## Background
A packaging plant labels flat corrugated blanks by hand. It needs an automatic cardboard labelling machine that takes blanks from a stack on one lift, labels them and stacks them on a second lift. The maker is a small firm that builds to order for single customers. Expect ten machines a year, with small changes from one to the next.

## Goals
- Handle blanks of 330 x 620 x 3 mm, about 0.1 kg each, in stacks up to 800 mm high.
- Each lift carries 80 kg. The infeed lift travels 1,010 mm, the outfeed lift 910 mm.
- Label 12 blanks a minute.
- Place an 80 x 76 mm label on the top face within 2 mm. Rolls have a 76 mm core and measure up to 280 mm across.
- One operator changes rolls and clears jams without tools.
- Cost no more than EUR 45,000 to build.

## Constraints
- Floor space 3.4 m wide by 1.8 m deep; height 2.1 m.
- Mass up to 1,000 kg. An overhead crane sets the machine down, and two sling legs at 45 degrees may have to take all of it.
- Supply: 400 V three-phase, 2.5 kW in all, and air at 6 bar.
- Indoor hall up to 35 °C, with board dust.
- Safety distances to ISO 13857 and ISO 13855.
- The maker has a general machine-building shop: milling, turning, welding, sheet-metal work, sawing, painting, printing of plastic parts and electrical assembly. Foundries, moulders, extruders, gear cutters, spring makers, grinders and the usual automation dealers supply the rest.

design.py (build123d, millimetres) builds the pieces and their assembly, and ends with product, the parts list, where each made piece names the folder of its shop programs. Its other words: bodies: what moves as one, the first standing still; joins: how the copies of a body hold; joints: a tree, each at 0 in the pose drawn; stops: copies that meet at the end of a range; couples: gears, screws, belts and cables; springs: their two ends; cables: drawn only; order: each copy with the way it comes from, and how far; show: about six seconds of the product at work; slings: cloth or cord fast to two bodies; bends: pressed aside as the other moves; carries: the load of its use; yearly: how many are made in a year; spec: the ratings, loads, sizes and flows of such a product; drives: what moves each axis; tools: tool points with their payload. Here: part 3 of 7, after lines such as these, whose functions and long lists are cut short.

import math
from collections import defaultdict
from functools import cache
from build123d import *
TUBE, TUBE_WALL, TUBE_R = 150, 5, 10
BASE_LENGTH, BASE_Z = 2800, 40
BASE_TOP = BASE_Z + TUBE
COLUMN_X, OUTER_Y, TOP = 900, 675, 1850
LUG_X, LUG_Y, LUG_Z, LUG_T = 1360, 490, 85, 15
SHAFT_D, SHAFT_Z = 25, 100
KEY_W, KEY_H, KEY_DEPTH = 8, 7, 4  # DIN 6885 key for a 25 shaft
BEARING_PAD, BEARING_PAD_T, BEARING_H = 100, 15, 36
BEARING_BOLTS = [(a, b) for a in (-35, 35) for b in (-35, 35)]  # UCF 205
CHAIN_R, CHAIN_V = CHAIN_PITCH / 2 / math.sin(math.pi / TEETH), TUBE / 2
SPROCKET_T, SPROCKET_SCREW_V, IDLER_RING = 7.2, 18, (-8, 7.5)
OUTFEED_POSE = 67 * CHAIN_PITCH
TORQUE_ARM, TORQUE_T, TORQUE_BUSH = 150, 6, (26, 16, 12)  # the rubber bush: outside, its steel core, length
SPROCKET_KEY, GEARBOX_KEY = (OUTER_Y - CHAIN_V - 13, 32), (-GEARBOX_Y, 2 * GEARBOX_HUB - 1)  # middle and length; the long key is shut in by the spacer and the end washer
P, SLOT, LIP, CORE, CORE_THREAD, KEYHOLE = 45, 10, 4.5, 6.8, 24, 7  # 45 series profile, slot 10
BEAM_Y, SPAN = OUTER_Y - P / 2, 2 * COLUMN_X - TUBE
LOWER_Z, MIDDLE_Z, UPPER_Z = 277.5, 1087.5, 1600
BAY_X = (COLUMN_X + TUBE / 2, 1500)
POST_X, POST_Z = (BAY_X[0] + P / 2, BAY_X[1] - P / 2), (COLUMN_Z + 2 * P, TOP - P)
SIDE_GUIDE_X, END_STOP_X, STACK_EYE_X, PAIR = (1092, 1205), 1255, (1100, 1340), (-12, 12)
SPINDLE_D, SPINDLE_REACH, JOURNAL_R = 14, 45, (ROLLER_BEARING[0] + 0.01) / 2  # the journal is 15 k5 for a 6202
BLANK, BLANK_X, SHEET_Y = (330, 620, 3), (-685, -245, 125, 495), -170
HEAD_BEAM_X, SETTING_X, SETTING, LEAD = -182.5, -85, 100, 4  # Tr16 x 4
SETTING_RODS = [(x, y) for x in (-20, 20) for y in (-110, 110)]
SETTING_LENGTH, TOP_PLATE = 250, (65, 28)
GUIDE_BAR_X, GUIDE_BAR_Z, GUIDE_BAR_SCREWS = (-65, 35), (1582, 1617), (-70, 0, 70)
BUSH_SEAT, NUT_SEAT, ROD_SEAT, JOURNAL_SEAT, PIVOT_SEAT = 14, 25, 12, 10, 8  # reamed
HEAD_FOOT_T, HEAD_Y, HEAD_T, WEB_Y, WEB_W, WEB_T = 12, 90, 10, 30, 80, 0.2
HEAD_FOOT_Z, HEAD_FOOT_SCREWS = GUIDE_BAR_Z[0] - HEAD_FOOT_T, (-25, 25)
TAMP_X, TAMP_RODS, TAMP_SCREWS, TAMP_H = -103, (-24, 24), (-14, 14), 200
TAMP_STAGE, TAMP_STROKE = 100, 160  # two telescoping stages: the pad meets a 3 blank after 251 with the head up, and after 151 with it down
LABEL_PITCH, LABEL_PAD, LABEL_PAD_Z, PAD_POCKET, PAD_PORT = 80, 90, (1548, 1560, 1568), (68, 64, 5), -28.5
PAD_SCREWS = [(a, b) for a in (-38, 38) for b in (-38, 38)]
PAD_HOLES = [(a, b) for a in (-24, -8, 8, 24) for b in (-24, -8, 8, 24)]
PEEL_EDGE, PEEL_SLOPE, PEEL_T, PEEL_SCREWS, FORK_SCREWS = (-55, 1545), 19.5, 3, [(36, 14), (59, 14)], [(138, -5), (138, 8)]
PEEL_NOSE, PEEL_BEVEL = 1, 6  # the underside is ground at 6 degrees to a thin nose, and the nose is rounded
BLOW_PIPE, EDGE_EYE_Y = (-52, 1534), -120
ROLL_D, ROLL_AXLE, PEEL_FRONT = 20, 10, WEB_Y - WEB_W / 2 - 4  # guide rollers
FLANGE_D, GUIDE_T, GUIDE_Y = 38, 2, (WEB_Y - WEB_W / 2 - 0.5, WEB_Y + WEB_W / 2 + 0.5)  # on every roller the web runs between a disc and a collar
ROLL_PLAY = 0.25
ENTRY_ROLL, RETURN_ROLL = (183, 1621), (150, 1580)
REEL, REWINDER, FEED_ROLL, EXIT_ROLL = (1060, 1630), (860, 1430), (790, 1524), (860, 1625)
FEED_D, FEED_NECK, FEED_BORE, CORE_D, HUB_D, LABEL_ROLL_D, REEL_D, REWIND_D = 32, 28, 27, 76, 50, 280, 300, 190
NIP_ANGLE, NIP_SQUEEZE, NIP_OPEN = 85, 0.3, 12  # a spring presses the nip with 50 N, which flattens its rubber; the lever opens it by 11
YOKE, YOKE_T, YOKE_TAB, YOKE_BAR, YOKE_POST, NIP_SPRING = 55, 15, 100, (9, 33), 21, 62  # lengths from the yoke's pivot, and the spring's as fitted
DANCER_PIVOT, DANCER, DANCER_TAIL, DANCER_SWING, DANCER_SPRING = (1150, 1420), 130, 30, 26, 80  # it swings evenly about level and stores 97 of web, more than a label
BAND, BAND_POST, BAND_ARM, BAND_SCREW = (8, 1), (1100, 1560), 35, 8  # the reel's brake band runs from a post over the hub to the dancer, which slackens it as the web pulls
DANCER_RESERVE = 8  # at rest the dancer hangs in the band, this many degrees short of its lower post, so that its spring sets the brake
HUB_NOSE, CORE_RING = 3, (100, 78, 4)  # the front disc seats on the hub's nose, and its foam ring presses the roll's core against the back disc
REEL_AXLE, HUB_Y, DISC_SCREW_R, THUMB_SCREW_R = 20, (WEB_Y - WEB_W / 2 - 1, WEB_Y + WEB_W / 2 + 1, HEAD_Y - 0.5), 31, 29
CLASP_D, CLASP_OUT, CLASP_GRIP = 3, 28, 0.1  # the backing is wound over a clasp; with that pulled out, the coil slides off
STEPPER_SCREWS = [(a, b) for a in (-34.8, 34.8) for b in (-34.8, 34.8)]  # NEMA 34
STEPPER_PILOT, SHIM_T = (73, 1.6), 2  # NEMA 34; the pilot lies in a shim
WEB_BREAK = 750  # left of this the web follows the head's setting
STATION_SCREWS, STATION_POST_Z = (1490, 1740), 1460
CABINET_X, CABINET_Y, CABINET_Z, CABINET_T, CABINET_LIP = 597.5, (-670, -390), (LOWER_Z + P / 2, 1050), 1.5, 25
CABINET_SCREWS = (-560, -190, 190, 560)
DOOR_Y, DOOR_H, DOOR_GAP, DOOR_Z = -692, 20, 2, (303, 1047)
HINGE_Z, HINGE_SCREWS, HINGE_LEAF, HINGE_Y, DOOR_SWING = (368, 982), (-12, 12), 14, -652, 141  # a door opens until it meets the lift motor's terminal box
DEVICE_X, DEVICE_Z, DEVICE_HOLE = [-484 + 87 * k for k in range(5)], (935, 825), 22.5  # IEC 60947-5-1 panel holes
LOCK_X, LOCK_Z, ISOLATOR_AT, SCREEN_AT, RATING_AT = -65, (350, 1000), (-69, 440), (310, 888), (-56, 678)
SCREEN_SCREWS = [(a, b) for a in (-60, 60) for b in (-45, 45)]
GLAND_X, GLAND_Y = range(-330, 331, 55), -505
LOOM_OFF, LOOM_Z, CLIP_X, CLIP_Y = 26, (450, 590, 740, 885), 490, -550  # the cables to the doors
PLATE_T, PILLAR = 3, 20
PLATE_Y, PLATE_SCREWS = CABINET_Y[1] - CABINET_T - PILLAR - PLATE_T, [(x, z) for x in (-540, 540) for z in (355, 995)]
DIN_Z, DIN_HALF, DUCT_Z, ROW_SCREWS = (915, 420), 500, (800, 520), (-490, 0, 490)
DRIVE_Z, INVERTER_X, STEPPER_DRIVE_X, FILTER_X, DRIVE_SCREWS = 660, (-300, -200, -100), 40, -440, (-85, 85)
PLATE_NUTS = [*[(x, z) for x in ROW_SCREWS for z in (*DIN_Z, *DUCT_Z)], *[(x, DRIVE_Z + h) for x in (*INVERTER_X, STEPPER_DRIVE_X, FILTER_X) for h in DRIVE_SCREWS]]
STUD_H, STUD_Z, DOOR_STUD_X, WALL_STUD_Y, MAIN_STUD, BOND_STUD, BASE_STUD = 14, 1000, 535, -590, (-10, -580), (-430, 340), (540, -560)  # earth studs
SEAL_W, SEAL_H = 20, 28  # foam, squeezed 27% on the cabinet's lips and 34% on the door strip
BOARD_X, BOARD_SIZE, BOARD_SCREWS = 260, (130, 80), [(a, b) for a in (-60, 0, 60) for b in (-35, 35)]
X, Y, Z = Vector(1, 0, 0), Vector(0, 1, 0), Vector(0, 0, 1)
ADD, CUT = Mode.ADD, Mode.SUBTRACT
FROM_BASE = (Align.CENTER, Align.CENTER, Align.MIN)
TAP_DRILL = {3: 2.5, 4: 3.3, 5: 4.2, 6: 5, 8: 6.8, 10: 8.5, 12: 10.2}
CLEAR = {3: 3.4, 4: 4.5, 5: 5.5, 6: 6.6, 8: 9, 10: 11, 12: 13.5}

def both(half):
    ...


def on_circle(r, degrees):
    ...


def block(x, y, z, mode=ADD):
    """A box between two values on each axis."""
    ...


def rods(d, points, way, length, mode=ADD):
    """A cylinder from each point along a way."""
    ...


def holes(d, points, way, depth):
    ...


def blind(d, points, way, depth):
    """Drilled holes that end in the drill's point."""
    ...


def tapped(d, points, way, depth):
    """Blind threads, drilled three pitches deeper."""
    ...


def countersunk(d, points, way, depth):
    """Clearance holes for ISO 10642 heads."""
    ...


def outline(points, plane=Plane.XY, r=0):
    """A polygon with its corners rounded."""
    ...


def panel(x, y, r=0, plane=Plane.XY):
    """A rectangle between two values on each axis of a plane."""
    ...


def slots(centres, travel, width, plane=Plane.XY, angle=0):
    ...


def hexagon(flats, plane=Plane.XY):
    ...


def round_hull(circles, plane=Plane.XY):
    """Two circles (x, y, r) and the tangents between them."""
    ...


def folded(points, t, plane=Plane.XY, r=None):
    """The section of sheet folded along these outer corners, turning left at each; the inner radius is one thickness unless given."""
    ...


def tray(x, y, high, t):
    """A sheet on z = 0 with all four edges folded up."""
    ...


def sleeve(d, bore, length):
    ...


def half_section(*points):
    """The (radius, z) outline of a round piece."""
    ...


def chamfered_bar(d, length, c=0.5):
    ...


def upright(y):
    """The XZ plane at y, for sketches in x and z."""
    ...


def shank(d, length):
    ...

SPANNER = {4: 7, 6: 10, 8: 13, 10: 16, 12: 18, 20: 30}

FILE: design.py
# ---------------------------------------------------------------- label head
PEEL = Pos(PEEL_EDGE[0], 0, PEEL_EDGE[1]) * Rot(0, -PEEL_SLOPE, 0)  # x runs up the peel plate's middle from its edge


def on_peel(s, n, y):
    return (PEEL * Pos(s, y, n)).position


def make_head_foot():
    low, tamp = HEAD_FOOT_Z, TAMP_X - SETTING_X
    with BuildPart() as piece:
        block(both(40), (SHEET_Y - SETTING_LENGTH / 2, HEAD_Y), (low, low + HEAD_FOOT_T))
        holes(CLEAR[6], [(x, SHEET_Y + y, low) for x, y in SETTING_RODS], Z, HEAD_FOOT_T)  # the rods line up in their bushes before they are tightened
        countersunk(5, [(tamp + x, WEB_Y, low) for x in TAMP_SCREWS], Z, HEAD_FOOT_T)
        holes(24, [(tamp, WEB_Y + y, low) for y in TAMP_RODS], Z, HEAD_FOOT_T)
        holes(3, [(x, EDGE_EYE_Y, low) for x in PAIR], Z, HEAD_FOOT_T)
        tapped(5, [(x + 8, HEAD_Y, low + HEAD_FOOT_T / 2) for x in (0, HEAD_FOOT_SCREWS[1])], -Y, 14)
    return piece.part


def make_edge_photocell():
    with BuildPart() as piece:
        block(both(16), both(10), (0, 12))
        holes(8, [(0, 0, 12)], -Z, 1)
        holes(CLEAR[3], [(x, 0, 0) for x in PAIR], Z, 12)
    return piece.part


TAMP_PORTS = [(Vector(21, 0, 24), X, Y), (Vector(0, 40, TAMP_H - 15), Y, -Z)]  # place, and the ways that the port and its tube look
TAMP_END = 6


def make_tamp_cylinder():
    with BuildPart() as piece:
        extrude(panel(both(21), both(40), 3), TAMP_H)
        holes(26.05, [(0, y, TAMP_END) for y in TAMP_RODS], Z, TAMP_H - 2 * TAMP_END + 3)
        holes(22.05, [(0, y, 0) for y in TAMP_RODS], Z, TAMP_END)
        holes(5, [(x, 0, 0) for x in TAMP_SCREWS], Z, 12)
        for port, way, _ in TAMP_PORTS:
            holes(5, [port], -way, 6)
    return piece.part


def make_tamp_stage():
    """The first stage: a hollow piston rod, in which the second runs."""
    with BuildPart() as piece:
        rods(22, [(0, 0, 0)], Z, TAMP_H - 3)
        rods(26, [(0, 0, TAMP_END + TAMP_STAGE)], Z, 60)
        holes(18.05, [(0, 0, TAMP_END)], Z, TAMP_H - 2 * TAMP_END)
        holes(12.05, [(0, 0, 0)], Z, TAMP_END)
    return piece.part


def make_tamp_rods():
    low, piston = LABEL_PAD_Z[2] - GUIDE_BAR_Z[0], TAMP_END + TAMP_STROKE
    with BuildPart() as piece:
        rods(12, [(0, 0, low)], Z, piston - low)
        rods(18, [(0, 0, piston)], Z, TAMP_H - TAMP_END - piston)
        holes(6, [(0, 0, low)], Z, 14)
    return piece.part


def make_pad_plate():
    thick = LABEL_PAD_Z[2] - LABEL_PAD_Z[1]
    with BuildPart() as piece:
        block(both(LABEL_PAD / 2), both(LABEL_PAD / 2), (0, thick))
        countersunk(6, [(0, y, 0) for y in TAMP_RODS], Z, thick)
        holes(4, [(a, b, 0) for a, b in PAD_SCREWS], Z, thick)
        holes(5, [(PAD_PORT, 0, 0)], Z, thick)
    return piece.part


def make_vacuum_pad():
    (length, width, deep), thick = PAD_POCKET, LABEL_PAD_Z[1] - LABEL_PAD_Z[0]
    with BuildPart() as piece:
        block(both(LABEL_PAD / 2), both(LABEL_PAD / 2), (0, thick))
        extrude(panel(both(length / 2), both(width / 2), 8, Plane.XY.offset(thick)), -deep, mode=CUT)
        holes(2, [(a, b, 0) for a, b in PAD_HOLES], Z, thick)
        countersunk(4, [(a, b, 0) for a, b in PAD_SCREWS], Z, thick)
    return piece.part


HEAD_PLATE_SCREWS = [(SETTING_X + x + 8, HEAD_Y + HEAD_T, HEAD_FOOT_Z + HEAD_FOOT_T / 2) for x in (0, HEAD_FOOT_SCREWS[1])]


def make_head_plate():
    with BuildPart() as piece:
        extrude(outline([(-100, 1550), (-72, 1550), (-62, 1522), (-40, 1522), (-24, 1548), (205, 1548), (205, 1642), (120, 1642), (-20, 1600), (-100, 1600)], upright(HEAD_Y), 5), HEAD_T, dir=Y)
        holes(CLEAR[5], HEAD_PLATE_SCREWS, -Y, HEAD_T)
        holes(CLEAR[6], [(x, HEAD_Y, z) for x, z in (ENTRY_ROLL, RETURN_ROLL)], Y, HEAD_T)
        holes(4, [on_peel(s, n, HEAD_Y) for s, n in PEEL_SCREWS], Y, HEAD_T)
        holes(CLEAR[4], [on_peel(s, n, HEAD_Y) for s, n in FORK_SCREWS], Y, HEAD_T)
        holes(8.2, [(BLOW_PIPE[0], HEAD_Y, BLOW_PIPE[1])], Y, HEAD_T)
        holes(4, [(BLOW_PIPE[0], HEAD_Y + HEAD_T / 2, BLOW_PIPE[1])], -Z, 12)
    return piece.part


def peel_blank():
    t = PEEL_T
    with BuildPart() as piece:
        block((0, 70), (PEEL_FRONT, HEAD_Y - 2 * t - 4), both(t / 2))
        extrude(folded([(HEAD_Y - 20, -t / 2), (HEAD_Y, -t / 2), (HEAD_Y, 22)], t, Plane.YZ.offset(26)), 44, dir=X)
        holes(CLEAR[4], [(s, HEAD_Y, n) for s, n in PEEL_SCREWS], -Y, t)
    return piece.part


def make_peel_plate():
    top, run = PEEL_T / 2, (PEEL_T - PEEL_NOSE) / math.tan(math.radians(PEEL_BEVEL))
    with BuildPart() as piece:
        add(peel_blank())
        extrude(outline([(0, top - PEEL_NOSE), (0, -top), (run, -top)], upright(PEEL_FRONT)), HEAD_Y - PEEL_FRONT, dir=Y, mode=CUT)
        fillet(piece.edges().filter_by(Axis.Y).group_by(Axis.X)[0], 0.45 * PEEL_NOSE)
    return piece.part


def make_gap_sensor():
    with BuildPart() as piece:
        block((130, 146), (WEB_Y - 15, HEAD_Y), (-9, 13))
        block((130, 146), (WEB_Y - 15, HEAD_Y - 14), (-0.5, 3), CUT)
        holes(4, [(s, HEAD_Y, n) for s, n in FORK_SCREWS], -Y, 9)
    return piece.part


def make_blow_pipe():
    length = HEAD_Y + HEAD_T - PEEL_FRONT
    with BuildPart() as piece:
        sleeve(8, 4, length)
        for z, way in ((0, Z), (length, -Z)):
            holes(TAP_DRILL[5], [(0, 0, z)], way, 11)
            holes(5, [(0, 0, z)], way, 8)
        holes(1.2, [(0, 0, WEB_Y - PEEL_FRONT + z) for z in (-24, 0, 24)], X, 5)
    return piece.part


def tapped_axle(d, length, thread_d):
    with BuildPart() as piece:
        revolve(chamfered_bar(d, length), Axis.Z)
        tapped(thread_d, [(0, 0, 0)], Z, 2.5 * thread_d)
        tapped(thread_d, [(0, 0, length)], -Z, 2.5 * thread_d)
    return piece.part


def guide_collar(back):
    """It lies on the axle, between the roller and the face at back."""
    with BuildPart() as piece:
        sleeve(FLANGE_D, ROLL_AXLE + 0.1, back - GUIDE_Y[1])
    return piece.part


def make_guide_collar():
    return guide_collar(HEAD_Y)


def make_dancer_collar():
    return guide_collar(DANCER_Y)


def make_roller_axle():
    return tapped_axle(ROLL_AXLE, HEAD_Y - GUIDE_Y[0], 6)


def make_dancer_axle():
    return tapped_axle(ROLL_AXLE, DANCER_Y - GUIDE_Y[0], 6)


def make_guide_roller():
    with BuildPart() as piece:
        sleeve(ROLL_D, ROLL_AXLE + 0.4, GUIDE_Y[1] - GUIDE_Y[0] - 2 * ROLL_PLAY)
    return piece.part


def make_web_guide():
    with BuildPart() as piece:
        sleeve(FLANGE_D, CLEAR[6], GUIDE_T)
    return piece.part


def make_axle_washer():
    with BuildPart() as piece:
        sleeve(18, 6.4, 1.6)
    return piece.part


# ---------------------------------------------------------------- web station
def shifted(spot, *moves):
    """A spot moved by (length, degrees) in turn."""
    return tuple(sum(c) for c in zip(spot, *[on_circle(*move) for move in moves]))


def back_face(spot, y=HEAD_Y):
    return Vector(spot[0], y, spot[1])


NIP_ROLL = shifted(FEED_ROLL, ((FEED_D + ROLL_D) / 2 - NIP_SQUEEZE, NIP_ANGLE))
YOKE_PIVOT, YOKE_GAP = shifted(NIP_ROLL, (YOKE, 0)), (GUIDE_Y[0] - GUIDE_T - 1, GUIDE_Y[1] + 4)

YOKE_Y, YOKE_STOP = (YOKE_GAP[0] - YOKE_T, YOKE_GAP[1] + YOKE_T), shifted(YOKE_PIVOT, (45, 180 - NIP_OPEN), (YOKE_T / 2 + 5, 90 - NIP_OPEN))
NIP_HOOK = shifted(YOKE_PIVOT, (YOKE_POST + 3, 180), (38, 90))
NIP_ANCHOR, NIP_PILLAR = shifted(NIP_HOOK, (NIP_SPRING + 3, 180)), 48
DANCER_REST, DANCER_T, DANCER_H, DANCER_Y = DANCER_SWING / 2, 15, 20, GUIDE_Y[1] + 4
DANCER_ROLL, DANCER_HOOK = shifted(DANCER_PIVOT, (-DANCER, DANCER_REST)), shifted(DANCER_PIVOT, (DANCER_TAIL, DANCER_REST))
DANCER_RANGE = [-DANCER_RESERVE, DANCER_SWING]
DANCER_STOPS = [shifted(DANCER_PIVOT, (-75, DANCER_REST - angle), (DANCER_H / 2 + 5, DANCER_REST - angle + side)) for angle, side in zip(DANCER_RANGE, (-90, 90))]
SPRING_POST = shifted(DANCER_HOOK, (DANCER_SPRING + 4, 90))
DISC_SCREWS, THUMB_SCREWS = [on_circle(DISC_SCREW_R, a) for a in (0, 120, 240)], [on_circle(THUMB_SCREW_R, a) for a in (60, 180, 300)]
HUB_R, FEED_SCREW_Y, BELT_Y = CORE_D / 2 - 0.1, HEAD_Y - 13, HEAD_Y - 9.5


def make_station_plate():
    corners = [(744, 1478), (820, 1400), (1080, 1365), (1192, 1400), (1192, 1525), (1095, 1660), (1020, 1765), (975, 1765), (945, 1645), (830, 1645), (744, 1610)]
    with BuildPart() as piece:
        extrude(outline(corners, upright(HEAD_Y), 12), HEAD_T, dir=Y)
        holes(20, [back_face(FEED_ROLL)], Y, HEAD_T)
        holes(5, [back_face(FEED_ROLL) + Vector(a, 0, b) for a, b in STEPPER_SCREWS], Y, HEAD_T)
        holes(CLEAR[8], [back_face(spot) for spot in (REEL, REWINDER)], Y, HEAD_T)
        holes(CLEAR[6], [back_face(spot) for spot in (EXIT_ROLL, YOKE_PIVOT, NIP_ANCHOR)], Y, HEAD_T)
        holes(6, [back_face(spot) for spot in (DANCER_PIVOT, *DANCER_STOPS, YOKE_STOP, BAND_POST)], Y, HEAD_T)
        holes(4, [back_face(SPRING_POST)], Y, HEAD_T)
        countersunk(8, [(POST_X[0], HEAD_Y, z) for z in STATION_SCREWS], Y, HEAD_T)
    return piece.part


def make_stepper_body():
    """NEMA 34; its flange lies on z = 0 and its shaft points to -z."""
    with BuildPart() as piece:
        extrude(panel(both(43), both(43), 6), 10)
        extrude(outline([(a * x, b * y) for a, b, turn in ((1, 1, 1), (-1, 1, -1), (-1, -1, 1), (1, -1, -1)) for x, y in ((43, 16), (16, 43))[::turn]], Plane.XY.offset(10)), 108, dir=Z)
        holes(CLEAR[5], [(a, b, 0) for a, b in STEPPER_SCREWS], Z, 10)
        rods(STEPPER_PILOT[0], [(0, 0, 0)], -Z, STEPPER_PILOT[1])
        holes(SPINDLE_D + 0.1, [(0, 0, -2)], Z, 112)
        holes(51, [(0, 0, 18)], Z, 84)
    return piece.part


def make_motor_shim():
    with BuildPart() as piece:
        extrude(panel(both(43), both(43), 6), SHIM_T)
        holes(STEPPER_PILOT[0] + 0.5, [(0, 0, 0)], Z, SHIM_T)
        holes(CLEAR[5], [(a, b, 0) for a, b in STEPPER_SCREWS], Z, SHIM_T)
    return piece.part


def make_stepper_rotor():
    with BuildPart() as piece:
        rods(SPINDLE_D - 0.02, [(0, 0, -37)], Z, 145)
        rods(50, [(0, 0, 20)], Z, 80)
        block((SPINDLE_D / 2 - 1, 8), both(7), (-37, -8), CUT)
    return piece.part


def make_feed_roller():
    """z = 0 is the end that is reamed for the stepper's shaft: a neck for the rewinder's belt, the flange, then the face, which is knurled."""
    neck, face, length = [HEAD_Y - 1 - y for y in (GUIDE_Y[1] + 3, GUIDE_Y[1], GUIDE_Y[0])]
    with BuildPart() as piece:
        revolve(half_section((0, 0), (FEED_NECK / 2, 0), (FEED_NECK / 2, neck), (FLANGE_D / 2, neck), (FLANGE_D / 2, face), (FEED_D / 2, face), (FEED_D / 2, length), (0, length)), Axis.Z)
        blind(SPINDLE_D - 0.5, [(0, 0, 0)], Z, FEED_BORE + 3)
        holes(SPINDLE_D, [(0, 0, 0)], Z, FEED_BORE)
        tapped(6, [(0, 0, length)], -Z, 12)
        holes(5, [(0, 0, HEAD_Y - 1 - FEED_SCREW_Y)], X, FEED_D)
    return piece.part


def make_nip_roller():
    """z = 0 is its middle."""
    with BuildPart() as piece:
        Cylinder(ROLL_D / 2, WEB_W - 2)
        Cylinder(6.5, YOKE_GAP[1] - YOKE_GAP[0] - 2 * ROLL_PLAY - 1)
        Cylinder(ROLL_AXLE / 2 + 0.05, 2 * WEB_W, mode=CUT)
    return piece.part


def make_nip_axle():
    return tapped_axle(ROLL_AXLE, YOKE_GAP[1] - YOKE_GAP[0], 6)


def make_yoke_axle():
    return tapped_axle(ROLL_AXLE, HEAD_Y - YOKE_Y[0] + 0.5, 6)


def make_spring_pillar():
    return tapped_axle(ROLL_AXLE, NIP_PILLAR, 6)


def make_nip_yoke():
    """It holds the nip roller at both ends, and its front arm runs on as the release lever. The pivot is on y."""
    (front, rear), (near, far), (bar_in, bar_out), tail, nose = YOKE_Y, YOKE_GAP, YOKE_BAR, 10, -YOKE - 10
    corners = [(tail, front), (tail, near), (-bar_in, near), (-bar_in, far), (tail, far), (tail, rear), (nose, rear), (nose, far), (-bar_out, far), (-bar_out, near), (-YOKE_TAB, near), (-YOKE_TAB, front)]
    with BuildPart() as piece:
        extrude(outline(corners, r=2), YOKE_T / 2, both=True)
        holes(ROLL_AXLE + 0.1, [(0, front, 0)], Y, rear - front)
        for y, way in ((front, Y), (rear, -Y)):
            countersunk(6, [(-YOKE, y, 0)], way, YOKE_T)
        holes(6, [(-YOKE_POST, WEB_Y, -YOKE_T / 2)], Z, YOKE_T)
    return piece.part


def make_nip_spring():
    with BuildPart() as piece:
        sleeve(10, 6.8, NIP_SPRING)
    return piece.part


def make_reel_axle():
    return tapped_axle(REEL_AXLE, HEAD_Y - HUB_Y[0] + HUB_NOSE + 0.5, 8)


def make_reel_hub():
    """Takes a 76 label core, or in its two grooves the rewinder's clasp; its smaller step is the brake drum, or the rewinder's pulley."""
    long, whole, r = HUB_Y[1] - HUB_Y[0], HUB_Y[2] - HUB_Y[0], HUB_R
    with BuildPart() as piece:
        revolve(half_section((0, -HUB_NOSE), (r - 2, -HUB_NOSE), (r, 2 - HUB_NOSE), (r, long), (HUB_D / 2, long), (HUB_D / 2, whole), (0, whole)), Axis.Z)
        holes(REEL_AXLE + 0.5, [(0, 0, -HUB_NOSE)], Z, whole + HUB_NOSE)
        tapped(4, [(x, y, long) for x, y in DISC_SCREWS], -Z, 12)
        tapped(6, [(x, y, -HUB_NOSE) for x, y in THUMB_SCREWS], Z, 16)
        for side in (-1, 1):
            block(both(CLASP_D / 2 + 0.1), (side * (r - CLASP_D / 2), side * CORE_D), (-HUB_NOSE, long), CUT)
    return piece.part


def make_rewind_clasp():
    """A U of wire, drawn as free: its legs spring into the hub's grooves."""
    tip, half = HUB_Y[1] - HUB_Y[0] - 2, HUB_R - CLASP_GRIP
    with BuildPart() as piece:
        with BuildLine() as path:
            FilletPolyline((0, -half, tip), (0, -half, -CLASP_OUT), (0, half, -CLASP_OUT), (0, half, tip), radius=4 * CLASP_D)
        with BuildSketch(Plane.XY.offset(tip)):
            with Locations((0, -half)):
                Circle(CLASP_D / 2)
        sweep(path=path.line)
    return piece.part


def reel_disc(d, bore, screws):
    with BuildPart() as piece:
        sleeve(d, bore, 2)
        with PolarLocations(0.25 * d + 22, 5):
            Cylinder(0.15 * d - 12, 2, align=FROM_BASE, mode=CUT)
        if screws:
            holes(CLEAR[4], [(x, y, 0) for x, y in DISC_SCREWS], Z, 2)
        for x, y in () if screws else THUMB_SCREWS:  # keyholes: with the thumb screws eased, a short turn frees the disc
            angle = math.degrees(math.atan2(y, x))
            with BuildSketch():
                with BuildLine(mode=Mode.PRIVATE):
                    track = CenterArc((0, 0), THUMB_SCREW_R, angle, 30)
                SlotArc(track, CLEAR[6])
            extrude(amount=2, dir=Z, mode=CUT)
            holes(17, [(*on_circle(THUMB_SCREW_R, angle + 30), 0)], Z, 2)
    return piece.part


def make_reel_back_disc():
    return reel_disc(REEL_D, HUB_D + 0.5, True)


def make_reel_front_disc():
    return reel_disc(REEL_D, 26, False)


def make_core_ring():
    with BuildPart() as piece:
        sleeve(*CORE_RING)
    return piece.part


def make_rewind_disc():
    return reel_disc(REWIND_D, HUB_D + 0.5, True)


def make_thumb_screw():
    with BuildPart() as piece:
        revolve(half_section(*shank(6, 16), (3, 0), (8, 0), (8, 9), (7, 10), (0, 10)), Axis.Z)
    return piece.part


def make_label_roll():
    with BuildPart() as piece:
        rods(LABEL_ROLL_D, [(0, 0, 0)], Z, WEB_W)
        rods(CORE_D + 8, [(0, 0, -1)], Z, WEB_W + 2)
        holes(CORE_D, [(0, 0, -1)], Z, WEB_W + 2)
    return piece.part


def make_rewind_belt():
    """An elastic flat belt, which slips as the backing builds up."""
    with BuildPart() as piece:
        for grow, mode in ((1, ADD), (0, CUT)):
            extrude(round_hull([(*REWINDER, HUB_D / 2 + grow), (*FEED_ROLL, FEED_NECK / 2 + grow)], upright(BELT_Y)), 8, dir=Y, mode=mode)
    return piece.part


def make_dancer_arm():
    """Its pivot is on z; the roller and the brake band are at -x, the spring at +x."""
    with BuildPart() as piece:
        block((-DANCER - 10, DANCER_TAIL + 8), both(DANCER_H / 2), (0, DANCER_T))
        holes(PIVOT_SEAT, [(0, 0, 0)], Z, DANCER_T)
        countersunk(6, [(-DANCER, 0, 0)], Z, DANCER_T)
        holes(4, [(DANCER_TAIL, 0, 0)], Z, DANCER_T)
        holes(4, [(BAND_SCREW - BAND_ARM, DANCER_H / 2, DANCER_T / 2)], -Y, DANCER_H)
    return piece.part


def make_shoulder_screw():
    """ISO 7379, 8 x 16 with an M6 end."""
    with BuildPart() as piece:
        revolve(half_section(*shank(6, 9.5), (3, 0), (3.98, 0), (3.98, 16), (6.5, 16), (6.5, 21.5), (0, 21.5)), Axis.Z)
        extrude(hexagon(4, Plane.XY.offset(21.5)), -3, mode=CUT)
    return piece.part


def make_stop_post():
    with BuildPart() as piece:
        revolve(half_section(*shank(6, 8), (3, 0), (5, 0), (5, 14), (0, 14)), Axis.Z)
        extrude(hexagon(4, Plane.XY.offset(14)), -3, mode=CUT)
    return piece.part


def make_dancer_spring():
    with BuildPart() as piece:
        sleeve(8, 5.6, DANCER_SPRING)
    return piece.part


def strand(wheels, t, plane):
    """The section of a strip that runs over wheels: (x, z) and radius, negative where it turns clockwise."""
    with BuildSketch(plane) as sketch:
        with BuildLine():
            ends = []
            for shift in (0, t):
                rims = [(Vector(c), radius + shift - t * (radius < 0)) for c, radius in wheels]
                spans = []
                for (a, ra), (b, rb) in zip(rims, rims[1:]):
                    heading = math.atan2((b - a).Y, (b - a).X) + math.asin((ra - rb) / (b - a).length)
                    right = Vector(math.sin(heading), -math.cos(heading))
                    spans.append(Line(a + right * ra, b + right * rb))
                for before, after in zip(spans, spans[1:]):
                    TangentArc(before @ 1, after @ 0, tangent=before % 1)
                ends.append((spans[0] @ 0, spans[-1] @ 1))
            for a, b in zip(*ends):
                Line(a, b)
        make_face()
    return sketch.sketch


def on_dancer(along, up):
    return shifted(DANCER_PIVOT, (along, DANCER_REST), (up, DANCER_REST + 90))


def make_brake_band():
    """An eye on the post, half a turn on the hub, and a foot under a screw on the dancer."""
    (width, t), y, knee = BAND, DANCER_Y + (DANCER_T - BAND[0]) / 2, DANCER_H / 2 + BAND[1] + 1
    wheels = [(BAND_POST, 5), (REEL, HUB_D / 2), (on_dancer(-BAND_ARM, knee), 1), (on_dancer(2 * BAND_SCREW - BAND_ARM, knee), 1)]
    with BuildPart() as piece:
        extrude(strand(wheels, t, upright(y)), width, dir=Y)
        rods(10 + 2 * t + 0.2, [back_face(BAND_POST, y)], Y, width)
        holes(9.7, [back_face(BAND_POST, y)], Y, width)
        holes(4, [back_face(on_dancer(BAND_SCREW - BAND_ARM, knee), y + width / 2)], back_face(on_circle(-1, DANCER_REST + 90), 0), 3)
    return piece.part


def label_web(x):
    """From the roll, whose labels face outward and so lie on top at the peel edge, round the dancer, and back through the nip to the rewinder."""
    r, nose = ROLL_D / 2, on_peel(PEEL_NOSE / 2, (PEEL_T - PEEL_NOSE) / 2, 0)
    wheels = [(REEL, LABEL_ROLL_D / 2), (DANCER_ROLL, -r), (EXIT_ROLL, r), (ENTRY_ROLL, r), ((nose.X, nose.Z), PEEL_NOSE / 2 + 0.1), (RETURN_ROLL, -r), (FEED_ROLL, -FEED_D / 2), (REWINDER, -HUB_R - CLASP_D / 2 - 0.1)]
    with BuildPart() as piece:
        extrude(strand(wheels, WEB_T, upright(WEB_Y - WEB_W / 2)), WEB_W, dir=Y)
        block(x, both(OUTER_Y), (0, TOP), Mode.INTERSECT)
    return piece.part


def make_head_web():
    return label_web((-BAY_X[1], WEB_BREAK))


def make_supply_web():
    return label_web((WEB_BREAK, BAY_X[1])).solids().sort_by(Axis.X)[-1]


def make_backing_web():
    return label_web((WEB_BREAK, BAY_X[1])).solids().sort_by(Axis.X)[0]


# ---------------------------------------------------------------- cabinet
def make_cabinet_shell():
    (front, back), (low, high), x, t = CABINET_Y, CABINET_Z, CABINET_X, CABINET_T
    with BuildPart() as piece:
        corners = [(x - CABINET_LIP, front), (x, front), (x, back), (-x, back), (-x, front), (CABINET_LIP - x, front)]
        extrude(folded(corners, t, Plane.XY.offset(low + t)), high - low - 2 * t, dir=Z)
        holes(CLEAR[6], [(a, back, z) for a, z in PLATE_SCREWS], -Y, t)
        for side in (-1, 1):
            holes(5.4, [(side * x, HINGE_Y, z + h) for z in HINGE_Z for h in HINGE_SCREWS], -side * X, t)
    return piece.part


def cabinet_end():
    """Floor or roof, with its lip on the +z side."""
    (front, back), t, lip = CABINET_Y, CABINET_T, CABINET_X - CABINET_LIP - 0.5
    extrude(panel(both(CABINET_X), (front + 2 * t + 2, back), 2 * t), t)
    extrude(folded([(front, CABINET_LIP), (front, 0), (front + 20, 0)], t, Plane.YZ.offset(-lip)), 2 * lip, dir=X)
    holes(CLEAR[8], [(x, -BEAM_Y, 0) for x in CABINET_SCREWS], Z, t)


def make_cabinet_roof():
    with BuildPart() as piece:
        cabinet_end()
    return piece.part


def make_cabinet_floor():
    with BuildPart() as piece:
        cabinet_end()
        holes(20.5, [(x, GLAND_Y, 0) for x in GLAND_X], Z, CABINET_T)  # M20 glands
    return piece.part


def make_cabinet_spacer():
    with BuildPart() as piece:
        sleeve(40, CLEAR[8], MIDDLE_Z - P / 2 - CABINET_Z[1])
    return piece.part


def door_blank(side):
    """The doors are drawn from behind: x is the machine's -x, y the height, z runs into the cabinet."""
    tray((-side * DOOR_GAP, -side * CABINET_X), DOOR_Z, DOOR_H - (side < 0), CABINET_T)
    holes(CLEAR[4], [(-side * (CABINET_X - HINGE_LEAF), z + h, 0) for z in HINGE_Z for h in HINGE_SCREWS], Z, CABINET_T)


def make_left_door():
    with BuildPart() as piece:
        door_blank(-1)
        spots = [*[(x, z) for x in DEVICE_X for z in DEVICE_Z], *[(LOCK_X, z) for z in LOCK_Z], ISOLATOR_AT]
        holes(DEVICE_HOLE, [(-x, z, 0) for x, z in spots], Z, CABINET_T)
    return piece.part


def make_right_door():
    x, z = SCREEN_AT
    with BuildPart() as piece:
        door_blank(1)
        extrude(panel((-x - 55, 55 - x), (z - 40, z + 40), 2), CABINET_T, mode=CUT)
        holes(CLEAR[3], [(a - x, z + b, 0) for a, b in SCREEN_SCREWS], Z, CABINET_T)
    return piece.part


def make_door_strip():
    """Welded behind the right door's edge; the left door shuts on it."""
    with BuildPart() as piece:
        block(both(24), (0, CABINET_T), DOOR_Z)
    return piece.part


HINGE_PIN = (4, -3)  # from the door's front edge, outward and to the front


def make_hinge_frame_leaf():
    """x runs outward from the cabinet's side, y from the door's face."""
    with BuildPart() as piece:
        block((0, 4), (4, HINGE_Y - DOOR_Y + 8), both(22))
        block((2, 6), (-3, 6), both(9.8))
        rods(9, [(*HINGE_PIN, -9.8)], Z, 19.6)
        rods(4, [(*HINGE_PIN, -22)], Z, 44)
        holes(CLEAR[4], [(0, HINGE_Y - DOOR_Y, h) for h in HINGE_SCREWS], X, 4)
    return piece.part


def make_hinge_door_leaf():
    with BuildPart() as piece:
        block((-24, 4), (-6, 0), both(22.5))
        rods(9, [(*HINGE_PIN, -22.5)], Z, 45)
        block((-1, 10), both(10), both(10), CUT)
        holes(4.1, [(*HINGE_PIN, -22.5)], Z, 45)
        holes(4, [(-HINGE_LEAF, 0, h) for h in HINGE_SCREWS], -Y, 5.2)
    return piece.part


def clinch_nut(d, body, shank_d):
    with BuildPart() as piece:
        rods(body, [(0, 0, 0)], Z, 2)
        rods(shank_d, [(0, 0, 0)], -Z, 0.9)
        holes(d, [(0, 0, -1)], Z, 4)
    return piece.part


def make_clinch_nut():
    return clinch_nut(4, 7.9, 5.4)


def make_plate_nut():
    return clinch_nut(5, 8.7, 6.4)


def make_earth_stud():
    """Weld stud M6 with its nut, lock washer and ring lug"""
    with BuildPart() as piece:
        rods(12, [(0, 0, 0)], Z, 4)
        extrude(hexagon(SPANNER[6], Plane.XY.offset(4)), 5)
        rods(6, [(0, 0, 0)], Z, STUD_H)
    return piece.part


def make_door_seal():
    """A foam frame in the door's pan"""
    x, z = (CABINET_X - DOOR_GAP) / 2 - 2.5, (DOOR_Z[1] - DOOR_Z[0]) / 2 - 2.5
    with BuildPart() as piece:
        extrude(panel(both(x), both(z), 4), SEAL_H)
        extrude(panel(both(x - SEAL_W), both(z - SEAL_W), 4), SEAL_H, mode=CUT)
    return piece.part


# Door devices: z = 0 is the face that bears on the door or the legend plate, +z is toward the operator.
def barrel(length=22):
    rods(22, [(0, 0, 0)], -Z, length)


def retaining_lugs(play=0, mode=ADD):
    block(both(12.5 + play), both(3 + play), (5, 7 + play), mode)


def make_bezel():
    with BuildPart() as piece:
        revolve(half_section((0, 0), (15, 0), (15, 8), (13.5, 11), (11.6, 11), (11.6, 5), (0, 5)), Axis.Z)
        barrel()
        retaining_lugs(0.1, CUT)
    return piece.part


def make_button():
    with BuildPart() as piece:
        revolve(half_section((0, 5), (11.5, 5), (11.5, 11), (10, 12), (0, 12)), Axis.Z)
        retaining_lugs()
    return piece.part


def make_lamp_lens():
    with BuildPart() as piece:
        revolve(half_section((0, 5), (11.5, 5), (11.5, 11), (14, 11), (14, 17), (10, 21), (0, 22)), Axis.Z)
        retaining_lugs()
    return piece.part


def make_mushroom():
    with BuildPart() as piece:
        rods(40, [(0, 0, 22)], Z, 14)
        fillet(piece.edges().sort_by(Axis.Z)[-1], 9)
        rods(23, [(0, 0, 5)], Z, 17)
        retaining_lugs()
    return piece.part


def make_selector():
    with BuildPart() as piece:
        rods(23, [(0, 0, 5)], Z, 8)
        retaining_lugs()
        extrude(slots([(0, 0)], 18, 7, Plane.XY.offset(13), 50), 13)
    return piece.part


def make_switch_key():
    with BuildPart() as piece:
        rods(23, [(0, 0, 5)], Z, 9)
        retaining_lugs()
        extrude(panel(both(10), (18, 40), 7, upright(-1)), 2, dir=Y)
        block(both(4), both(1), (14, 20))
        holes(5, [(0, -1, 34)], Y, 2)
    return piece.part


KEY_RING, KEY_RING_AT = (12, 0.75), (-6, 44.4)  # its radius and its wire's; below and before the switch


def make_key_ring():
    with BuildPart() as piece:
        with Locations(Plane.YZ.shift_origin((0, *KEY_RING_AT))):
            Torus(*KEY_RING)
    return piece.part


def make_spare_key():
    """It hangs from the ring."""
    eye, plane = KEY_RING_AT[0] - KEY_RING[0] - 1.6, Plane.XY.offset(KEY_RING_AT[1] - 1)
    with BuildPart() as piece:
        extrude(panel(both(9), (eye - 16, eye + 5), 7, plane), 2, dir=Z)
        extrude(panel(both(3), (eye - 44, eye - 10), 2, plane), 2, dir=Z)
        holes(5, [(0, eye, plane.origin.Z)], Z, 2)
    return piece.part


def make_legend_plate():
    with BuildPart() as piece:
        extrude(panel(both(15.5), (-16, 37), 2), 1.5)
        holes(DEVICE_HOLE, [(0, 0, 0)], Z, 1.5)
        block(both(13.5), (18, 35), (0.8, 1.5), CUT)
    return piece.part


def make_legend_insert():
    with BuildPart() as piece:
        block(both(13.5), (18, 35), (0.8, 1.5))
    return piece.part


def make_stop_disc():
    with BuildPart() as piece:
        sleeve(60, DEVICE_HOLE, 1.5)
    return piece.part


def make_contact_block():
    """The fixing ring with the contacts behind it; z = 0 bears on the door's back."""
    with BuildPart() as piece:
        rods(30, [(0, 0, 0)], -Z, 10)
        block(both(15), both(20), (-48, -10))
        holes(22, [(0, 0, 0)], -Z, 24)
    return piece.part


def make_isolator_plate():
    with BuildPart() as piece:
        extrude(panel(both(33), both(33), 4), 8)
        barrel()
    return piece.part


def make_isolator_handle():
    with BuildPart() as piece:
        revolve(half_section((0, 8), (25, 8), (23, 20), (0, 20)), Axis.Z)
        extrude(round_hull([(0, 12, 8), (0, -31, 5)], Plane.XY.offset(9)), 27, dir=Z)
    return piece.part


def make_isolator_switch():
    with BuildPart() as piece:
        rods(34, [(0, 0, 0)], -Z, 20)
        block(both(27), both(35), (-75, -20))
        holes(22, [(0, 0, 0)], -Z, 24)
    return piece.part


LOCK_DEPTH = CABINET_Y[0] + CABINET_T - DOOR_Y  # the cam lies behind the cabinet's lip


def make_lock_housing():
    with BuildPart() as piece:
        revolve(half_section((8, 0), (15, 0), (15, 3), (13, 5), (8, 5)), Axis.Z)
        barrel(18)
        holes(16, [(0, 0, 5)], -Z, 25)
    return piece.part


def make_lock_insert():
    with BuildPart() as piece:
        rods(15.9, [(0, 0, 1)], -Z, LOCK_DEPTH + 1)
        rods(7, [(0, 0, 1)], Z, 4)
        block(both(1.2), both(6), (1, 5))
        block(both(4), both(4), (-LOCK_DEPTH - 2.8, -LOCK_DEPTH))
        holes(5, [(0, 0, -LOCK_DEPTH - 3)], Z, 12)
    return piece.part


def make_lock_nut():
    with BuildPart() as piece:
        extrude(hexagon(27), -5)
        holes(22, [(0, 0, 0)], -Z, 5)
    return piece.part


def make_lock_cam():
    """Its wing runs up behind the cabinet's lip, and draws the door onto the seal"""
    with BuildPart() as piece:
        extrude(panel(both(8), (-10, 38)), 3)
        fillet([e for e in piece.edges().filter_by(Axis.Z) if e.center().Y < 0 or e.center().X > 0], 4)
        extrude(folded([(0, 3), (-10, 3), (-23, -6)], 3, upright(14)), 24, dir=Y)
        block(both(4.05), both(4.05), (0, 3), CUT)
    return piece.part


def make_touch_panel():
    with BuildPart() as piece:
        extrude(panel(both(65), both(50), 2), 6)
        block(both(58), both(43), (5.5, 6), CUT)
        extrude(panel(both(54), both(39), 2), -38)
        holes(3, [(a, b, 0) for a, b in SCREEN_SCREWS], Z, 5)
    return piece.part


def make_rating_plate():
    with BuildPart() as piece:
        extrude(panel(both(52), both(31), 3), 1)
    return piece.part


def make_cable_clip():
    """Self-adhesive; the cable runs along x"""
    with BuildPart() as piece:
        block(both(12), both(12), (0, 2))
        block(both(4), both(2), (0, LOOM_OFF))
        rods(15, [(-4, 0, LOOM_OFF)], X, 8)
        holes(11.5, [(-4, 0, LOOM_OFF)], X, 8)
        block(both(4), both(2), (LOOM_OFF, LOOM_OFF + 8), CUT)
    return piece.part


def make_gland():
    with BuildPart() as piece:
        extrude(hexagon(24), 6)
        revolve(half_section((0, -10), (10, -10), (10, 6), (12, 6), (12, 20), (9, 26), (0, 26)), Axis.Z)
        holes(13, [(0, 0, -10)], Z, 36)
    return piece.part


def make_gland_nut():
    with BuildPart() as piece:
        extrude(hexagon(26), 6)
        holes(20, [(0, 0, 0)], Z, 6)
    return piece.part


# ---------------------------------------------------------------- inside the cabinet
def make_back_plate():
    with BuildPart() as piece:
        extrude(panel(both(560), (335, 1015), 8, upright(PLATE_Y)), PLATE_T, dir=Y)
        holes(CLEAR[6], [(x, PLATE_Y, z) for x, z in PLATE_SCREWS], Y, PLATE_T)
        holes(6.4, [(x, PLATE_Y, z) for x, z in PLATE_NUTS], Y, PLATE_T)
        holes(3, [(BOARD_X + a, PLATE_Y, DRIVE_Z + b) for a, b in BOARD_SCREWS], Y, PLATE_T)
    return piece.part


def make_plate_pillar():
    with BuildPart() as piece:
        extrude(hexagon(13), PILLAR)
        holes(6, [(0, 0, 0)], Z, PILLAR)
    return piece.part


def make_board_pillar():
    with BuildPart() as piece:
        extrude(hexagon(5.5), 10)
        rods(3, [(0, 0, 0)], -Z, 6)
        holes(3, [(0, 0, 10)], -Z, 7)
    return piece.part


def make_interface_board():
    with BuildPart() as piece:
        block(both(BOARD_SIZE[0] / 2), both(BOARD_SIZE[1] / 2), (0, 1.6))
        holes(3.2, [(a, b, 0) for a, b in BOARD_SCREWS], Z, 1.6)
    return piece.part


def make_din_rail():
    """EN 60715 TH 35 x 7.5."""
    side = [(13.5, 0), (13.5, 6.5), (17.5, 6.5), (17.5, 7.5), (12.5, 7.5), (12.5, 1)]
    with BuildPart() as piece:
        extrude(outline([*side, *[(-y, z) for y, z in side[::-1]]], Plane.YZ), DIN_HALF, both=True)
        holes(CLEAR[5], [(x, 0, 0) for x in ROW_SCREWS], Z, 1)
    return piece.part


def make_wiring_duct():
    with BuildPart() as piece:
        block(both(DIN_HALF), both(20), (0, 60))
        block(both(DIN_HALF), both(18.5), (2, 60), CUT)
        with Locations(*[(x, 0, 12) for x in range(20 - DIN_HALF, DIN_HALF, 20)]):
            Box(8, 40, 48, align=FROM_BASE, mode=CUT)
        holes(CLEAR[5], [(x, 0, 0) for x in ROW_SCREWS], Z, 2)
    return piece.part


def rail_device(width, high, deep, poles):
    """A housing whose foot clips round the rail's flanges, with a row of terminals above and below its nose."""
    with BuildPart() as piece:
        block(both(width / 2), both(high / 2), (4, 0.7 * deep))
        block(both(width / 2), both(high / 2 - 18), (4, deep))
        block(both(width / 2), both(16), (4, 7.5), CUT)
        block(both(width / 2), both(17.5), (6.5, 7.5), CUT)
        holes(5, [(width * ((k + 0.5) / poles - 0.5), y, 0.7 * deep) for k in range(poles) for y in both(high / 2 - 9)], -Z, 4)
    return piece.part


def make_breaker():
    return rail_device(54, 85, 78, 3)


def make_contactor():
    return rail_device(45, 77, 95, 4)


def make_safety_relay():
    return rail_device(22.5, 100, 120, 3)


def make_fuse_module():
    return rail_device(36, 90, 100, 4)


def make_control_supply():
    return rail_device(63, 125, 120, 4)


def make_stepper_supply():
    return rail_device(86, 125, 135, 4)


def make_plc():
    return rail_device(190, 100, 82, 16)


def make_brake_relay():
    return rail_device(16, 80, 70, 2)


def make_terminal_row():
    return rail_device(700, 56, 52, 56)


def finned_drive(width, high, deep):
    """A heat sink with two lugs, and the housing with its terminals at the bottom."""
    with BuildPart() as piece:
        block(both(width / 2), both(DRIVE_SCREWS[1] + 8), (0, 3))
        block(both(width / 2), both(high / 2), (0, deep))
        for x in range(8 - width // 2, width // 2 - 6, 8):
            block((x - 2.5, x + 2.5), both(high / 2), (4, 0.3 * deep), CUT)
        block(both(width / 2 - 8), (high / 2 - 50, high / 2 - 15), (deep - 1, deep), CUT)
        block(both(width / 2 - 4), (-high / 2, 18 - high / 2), (0.7 * deep, deep), CUT)
        holes(CLEAR[5], [(0, h, 0) for h in DRIVE_SCREWS], Z, 3)
    return piece.part


def make_inverter():
    return finned_drive(72, 145, 140)


def make_stepper_drive():
    return finned_drive(56, 150, 100)


def make_mains_filter():
    with BuildPart() as piece:
        block(both(25), both(DRIVE_SCREWS[1] + 8), (0, 3))
        block(both(25), both(70), (0, 70))
        holes(CLEAR[5], [(0, h, 0) for h in DRIVE_SCREWS], Z, 3)
    return piece.part


# ================================================================ where every copy stands, and the order in which it goes in
places, bodies = defaultdict(list), defaultdict(list, frame=[])
order, joins, joints, couples, stops, drives, cables = [], [], [], [], [], [], []
benches = [order]
HERE = Location()


def at(point, z=Z, x=None):
    return Location(Plane(Vector(point), x_dir=x, z_dir=z))


def copy(piece, place, body="frame"):
    places[piece].append(place)
    name = f"{piece}-{len(places[piece])}"
    bodies[body].append(name)
    return name


def copies(piece, shape):
    return [place * shape for place in places[piece]]


def turned(frame, way):
    return Location((0, 0, 0), frame.orientation) * Pos(way)


def put(names, way=None, travel=0, frame=HERE, then=None, **more):
    """The next step on the bench in use; way is where the copies come from, and then a further move outward."""
    step = {"put": [names] if isinstance(names, str) else names, **more}
    if then is not None:
        step["path"] = [turned(frame, move).position for move in (way * travel, then)]
    elif way is not None:
        step.update({"from": turned(frame, way).position, "travel": travel})
    benches[-1].append(step)
    return names


def fit(piece, place, way=None, travel=0, body="frame", frame=HERE, **more):
    return put(copy(piece, frame * place, body), way, travel, frame, **more)


def begin(group):
    """What follows is built aside."""
    benches[-1].append({"group": group, "steps": []})
    benches.append(benches[-1][-1]["steps"])


def finish(way=None, travel=0, frame=HERE, **more):
    benches.pop()
    put("@" + benches[-1][-1]["group"], way, travel, frame, **more)


def screws(piece, points, way, body="frame", frame=HERE, travel=0, then=None):
    """Screws whose heads bear at these points and look along way."""
    return put([copy(piece, frame * at(p, way), body) for p in points], way, travel or float(piece.rpartition("x")[2]) + 3, frame, then)


def slot_nuts(d, points, way, along, body="frame", frame=HERE):
    """Hammer nuts under these points of a profile's face."""
    for p in points:
        place = frame * at(p, way, along)
        put(copy(f"Slot nut M{d}", place, body), way, 14, frame, turn={"at": place.position, "axis": turned(frame, way).position, "angle": 90})


def join(kind, first, *others):
    joins.extend([first, other, kind] for other in others)


def joint(name, kind, point, axis, on="frame", **more):
    """A joint that moves the body of the same name."""
    joints.append({"name": name, "type": kind, "on": on, "moves": name, "at": Vector(point), "axis": axis, **more})


CORNERS = [(sx, sy) for sx in (-1, 1) for sy in (-1, 1)]
LIFTS = {-1: "infeed", 1: "outfeed"}
LIFT_POSE = {-1: 0, 1: OUTFEED_POSE}


def column_frame(sx, sy):
    """u, v and z of a column, and the side of u on which its bay lies."""
    return Pos(sx * COLUMN_X, sy * OUTER_Y, 0) * Rot(0, 0, 90 + 90 * sy), -sx * sy


# ---- base weldment and feet
base = {sy: copy("Base beam", Pos(0, sy * (OUTER_Y - TUBE / 2), BASE_Z + TUBE / 2) * Rot(0, 0, 90 + 90 * sy)) for sy in (-1, 1)}
put(base[-1])
cross_tube = {sx: fit("Cross tube", Pos(sx * COLUMN_X, 0, BASE_Z + TUBE / 2), Z, 200) for sx in (-1, 1)}
for tube in cross_tube.values():
    join("weld", tube, *base.values())
put(base[1], Y, 50)
join("weld", base[-1], fit("Earth stud", Pos(*BASE_STUD, BASE_TOP), Z, 20))
for sx, sy in CORNERS:
    frame, out = column_frame(sx, sy)
    join("weld", base[sy], fit("Column pad", Pos(0, 0, BASE_TOP), Z, 30, frame=frame), fit("Bearing pad", at((0, 0, SHAFT_Z), -Y, X), -Y, 30, frame=frame))
    join("weld", base[sy], fit("Foot lug", Pos(sx * LUG_X, sy * LUG_Y, LUG_Z) * Rot(0, 0, 90 + 90 * sy), Z, 130))
for sx in (-1, 1):
    join("weld", base[-1], fit("Torque boss", at((sx * (COLUMN_X + TORQUE_ARM), -OUTER_Y, SHAFT_Z), -Y), -Y, 30))
for sx, sy in CORNERS:
    frame = Pos(sx * LUG_X, sy * LUG_Y, 0)
    begin(f"foot {sx} {sy}")
    fit("Levelling foot", frame)
    fit("Nut M20", frame * Pos(0, 0, LUG_Z - 18), Z, 140)
    finish(-Z, 180)
    fit("Nut M20", frame * Pos(0, 0, LUG_Z + LUG_T), Z, 110)

# ---- lift shafts, sprockets and bearings; all set screws, and the screws of moving parts, go in with threadlocker
sprocket = {}

for sx, lift in LIFTS.items():
    body, shaft = f"{lift} shaft", at((sx * COLUMN_X, 0, SHAFT_Z), -Y, X)
    for sy in (-1, 1):  # each sprocket is held in its window while the shaft passes
        sprocket[sx, sy] = put(copy("Drive sprocket", column_frame(sx, sy)[0] * Pos(0, CHAIN_V, SHAFT_Z), body), Z, 150)
    begin(body)
    fit("Lift shaft", shaft, body=body)
    for z in both(SPROCKET_KEY[0]):
        fit("Sprocket key", shaft * Pos(0, 0, z), Z, 15, body)
    finish(-Y, 1450)
    for sy in (-1, 1):
        frame, out = column_frame(sx, sy)
        fit("Sprocket spacer", at((0, -BEARING_PAD_T - 2, SHAFT_Z), Y), -Y, 260, body, frame)
        seat = frame * at((0, -BEARING_PAD_T, SHAFT_Z), -Y, X)
        put([copy("Bearing housing", seat), copy("Bearing ring", seat, body)], -Y, 180, frame)
        screws("Bolt M10x25", [(a, b, 13) for a, b in BEARING_BOLTS], Z, frame=seat)
        screws("Set screw M6x6", [(SHAFT_D / 2 + 6, 0, 31.5)], X, body, seat)
        put(copy("Set screw M8x10", frame * Pos(0, CHAIN_V + SPROCKET_SCREW_V, SHAFT_Z + SHAFT_D / 2 - KEY_DEPTH + KEY_H + 10), body), Z, 100)
        join("press", base[sy], fit("Tube plug", at((sx * BASE_LENGTH / 2, sy * (OUTER_Y - TUBE / 2), BASE_Z + TUBE / 2), sx * X, Y), sx * X, 30))
    joint(body, "hinge", (sx * COLUMN_X, 0, SHAFT_Z), -sx * Y)

# ---- columns, each built aside with rail, carriage and idler; then chain, cover and arm
arm, slot_lips = {}, []
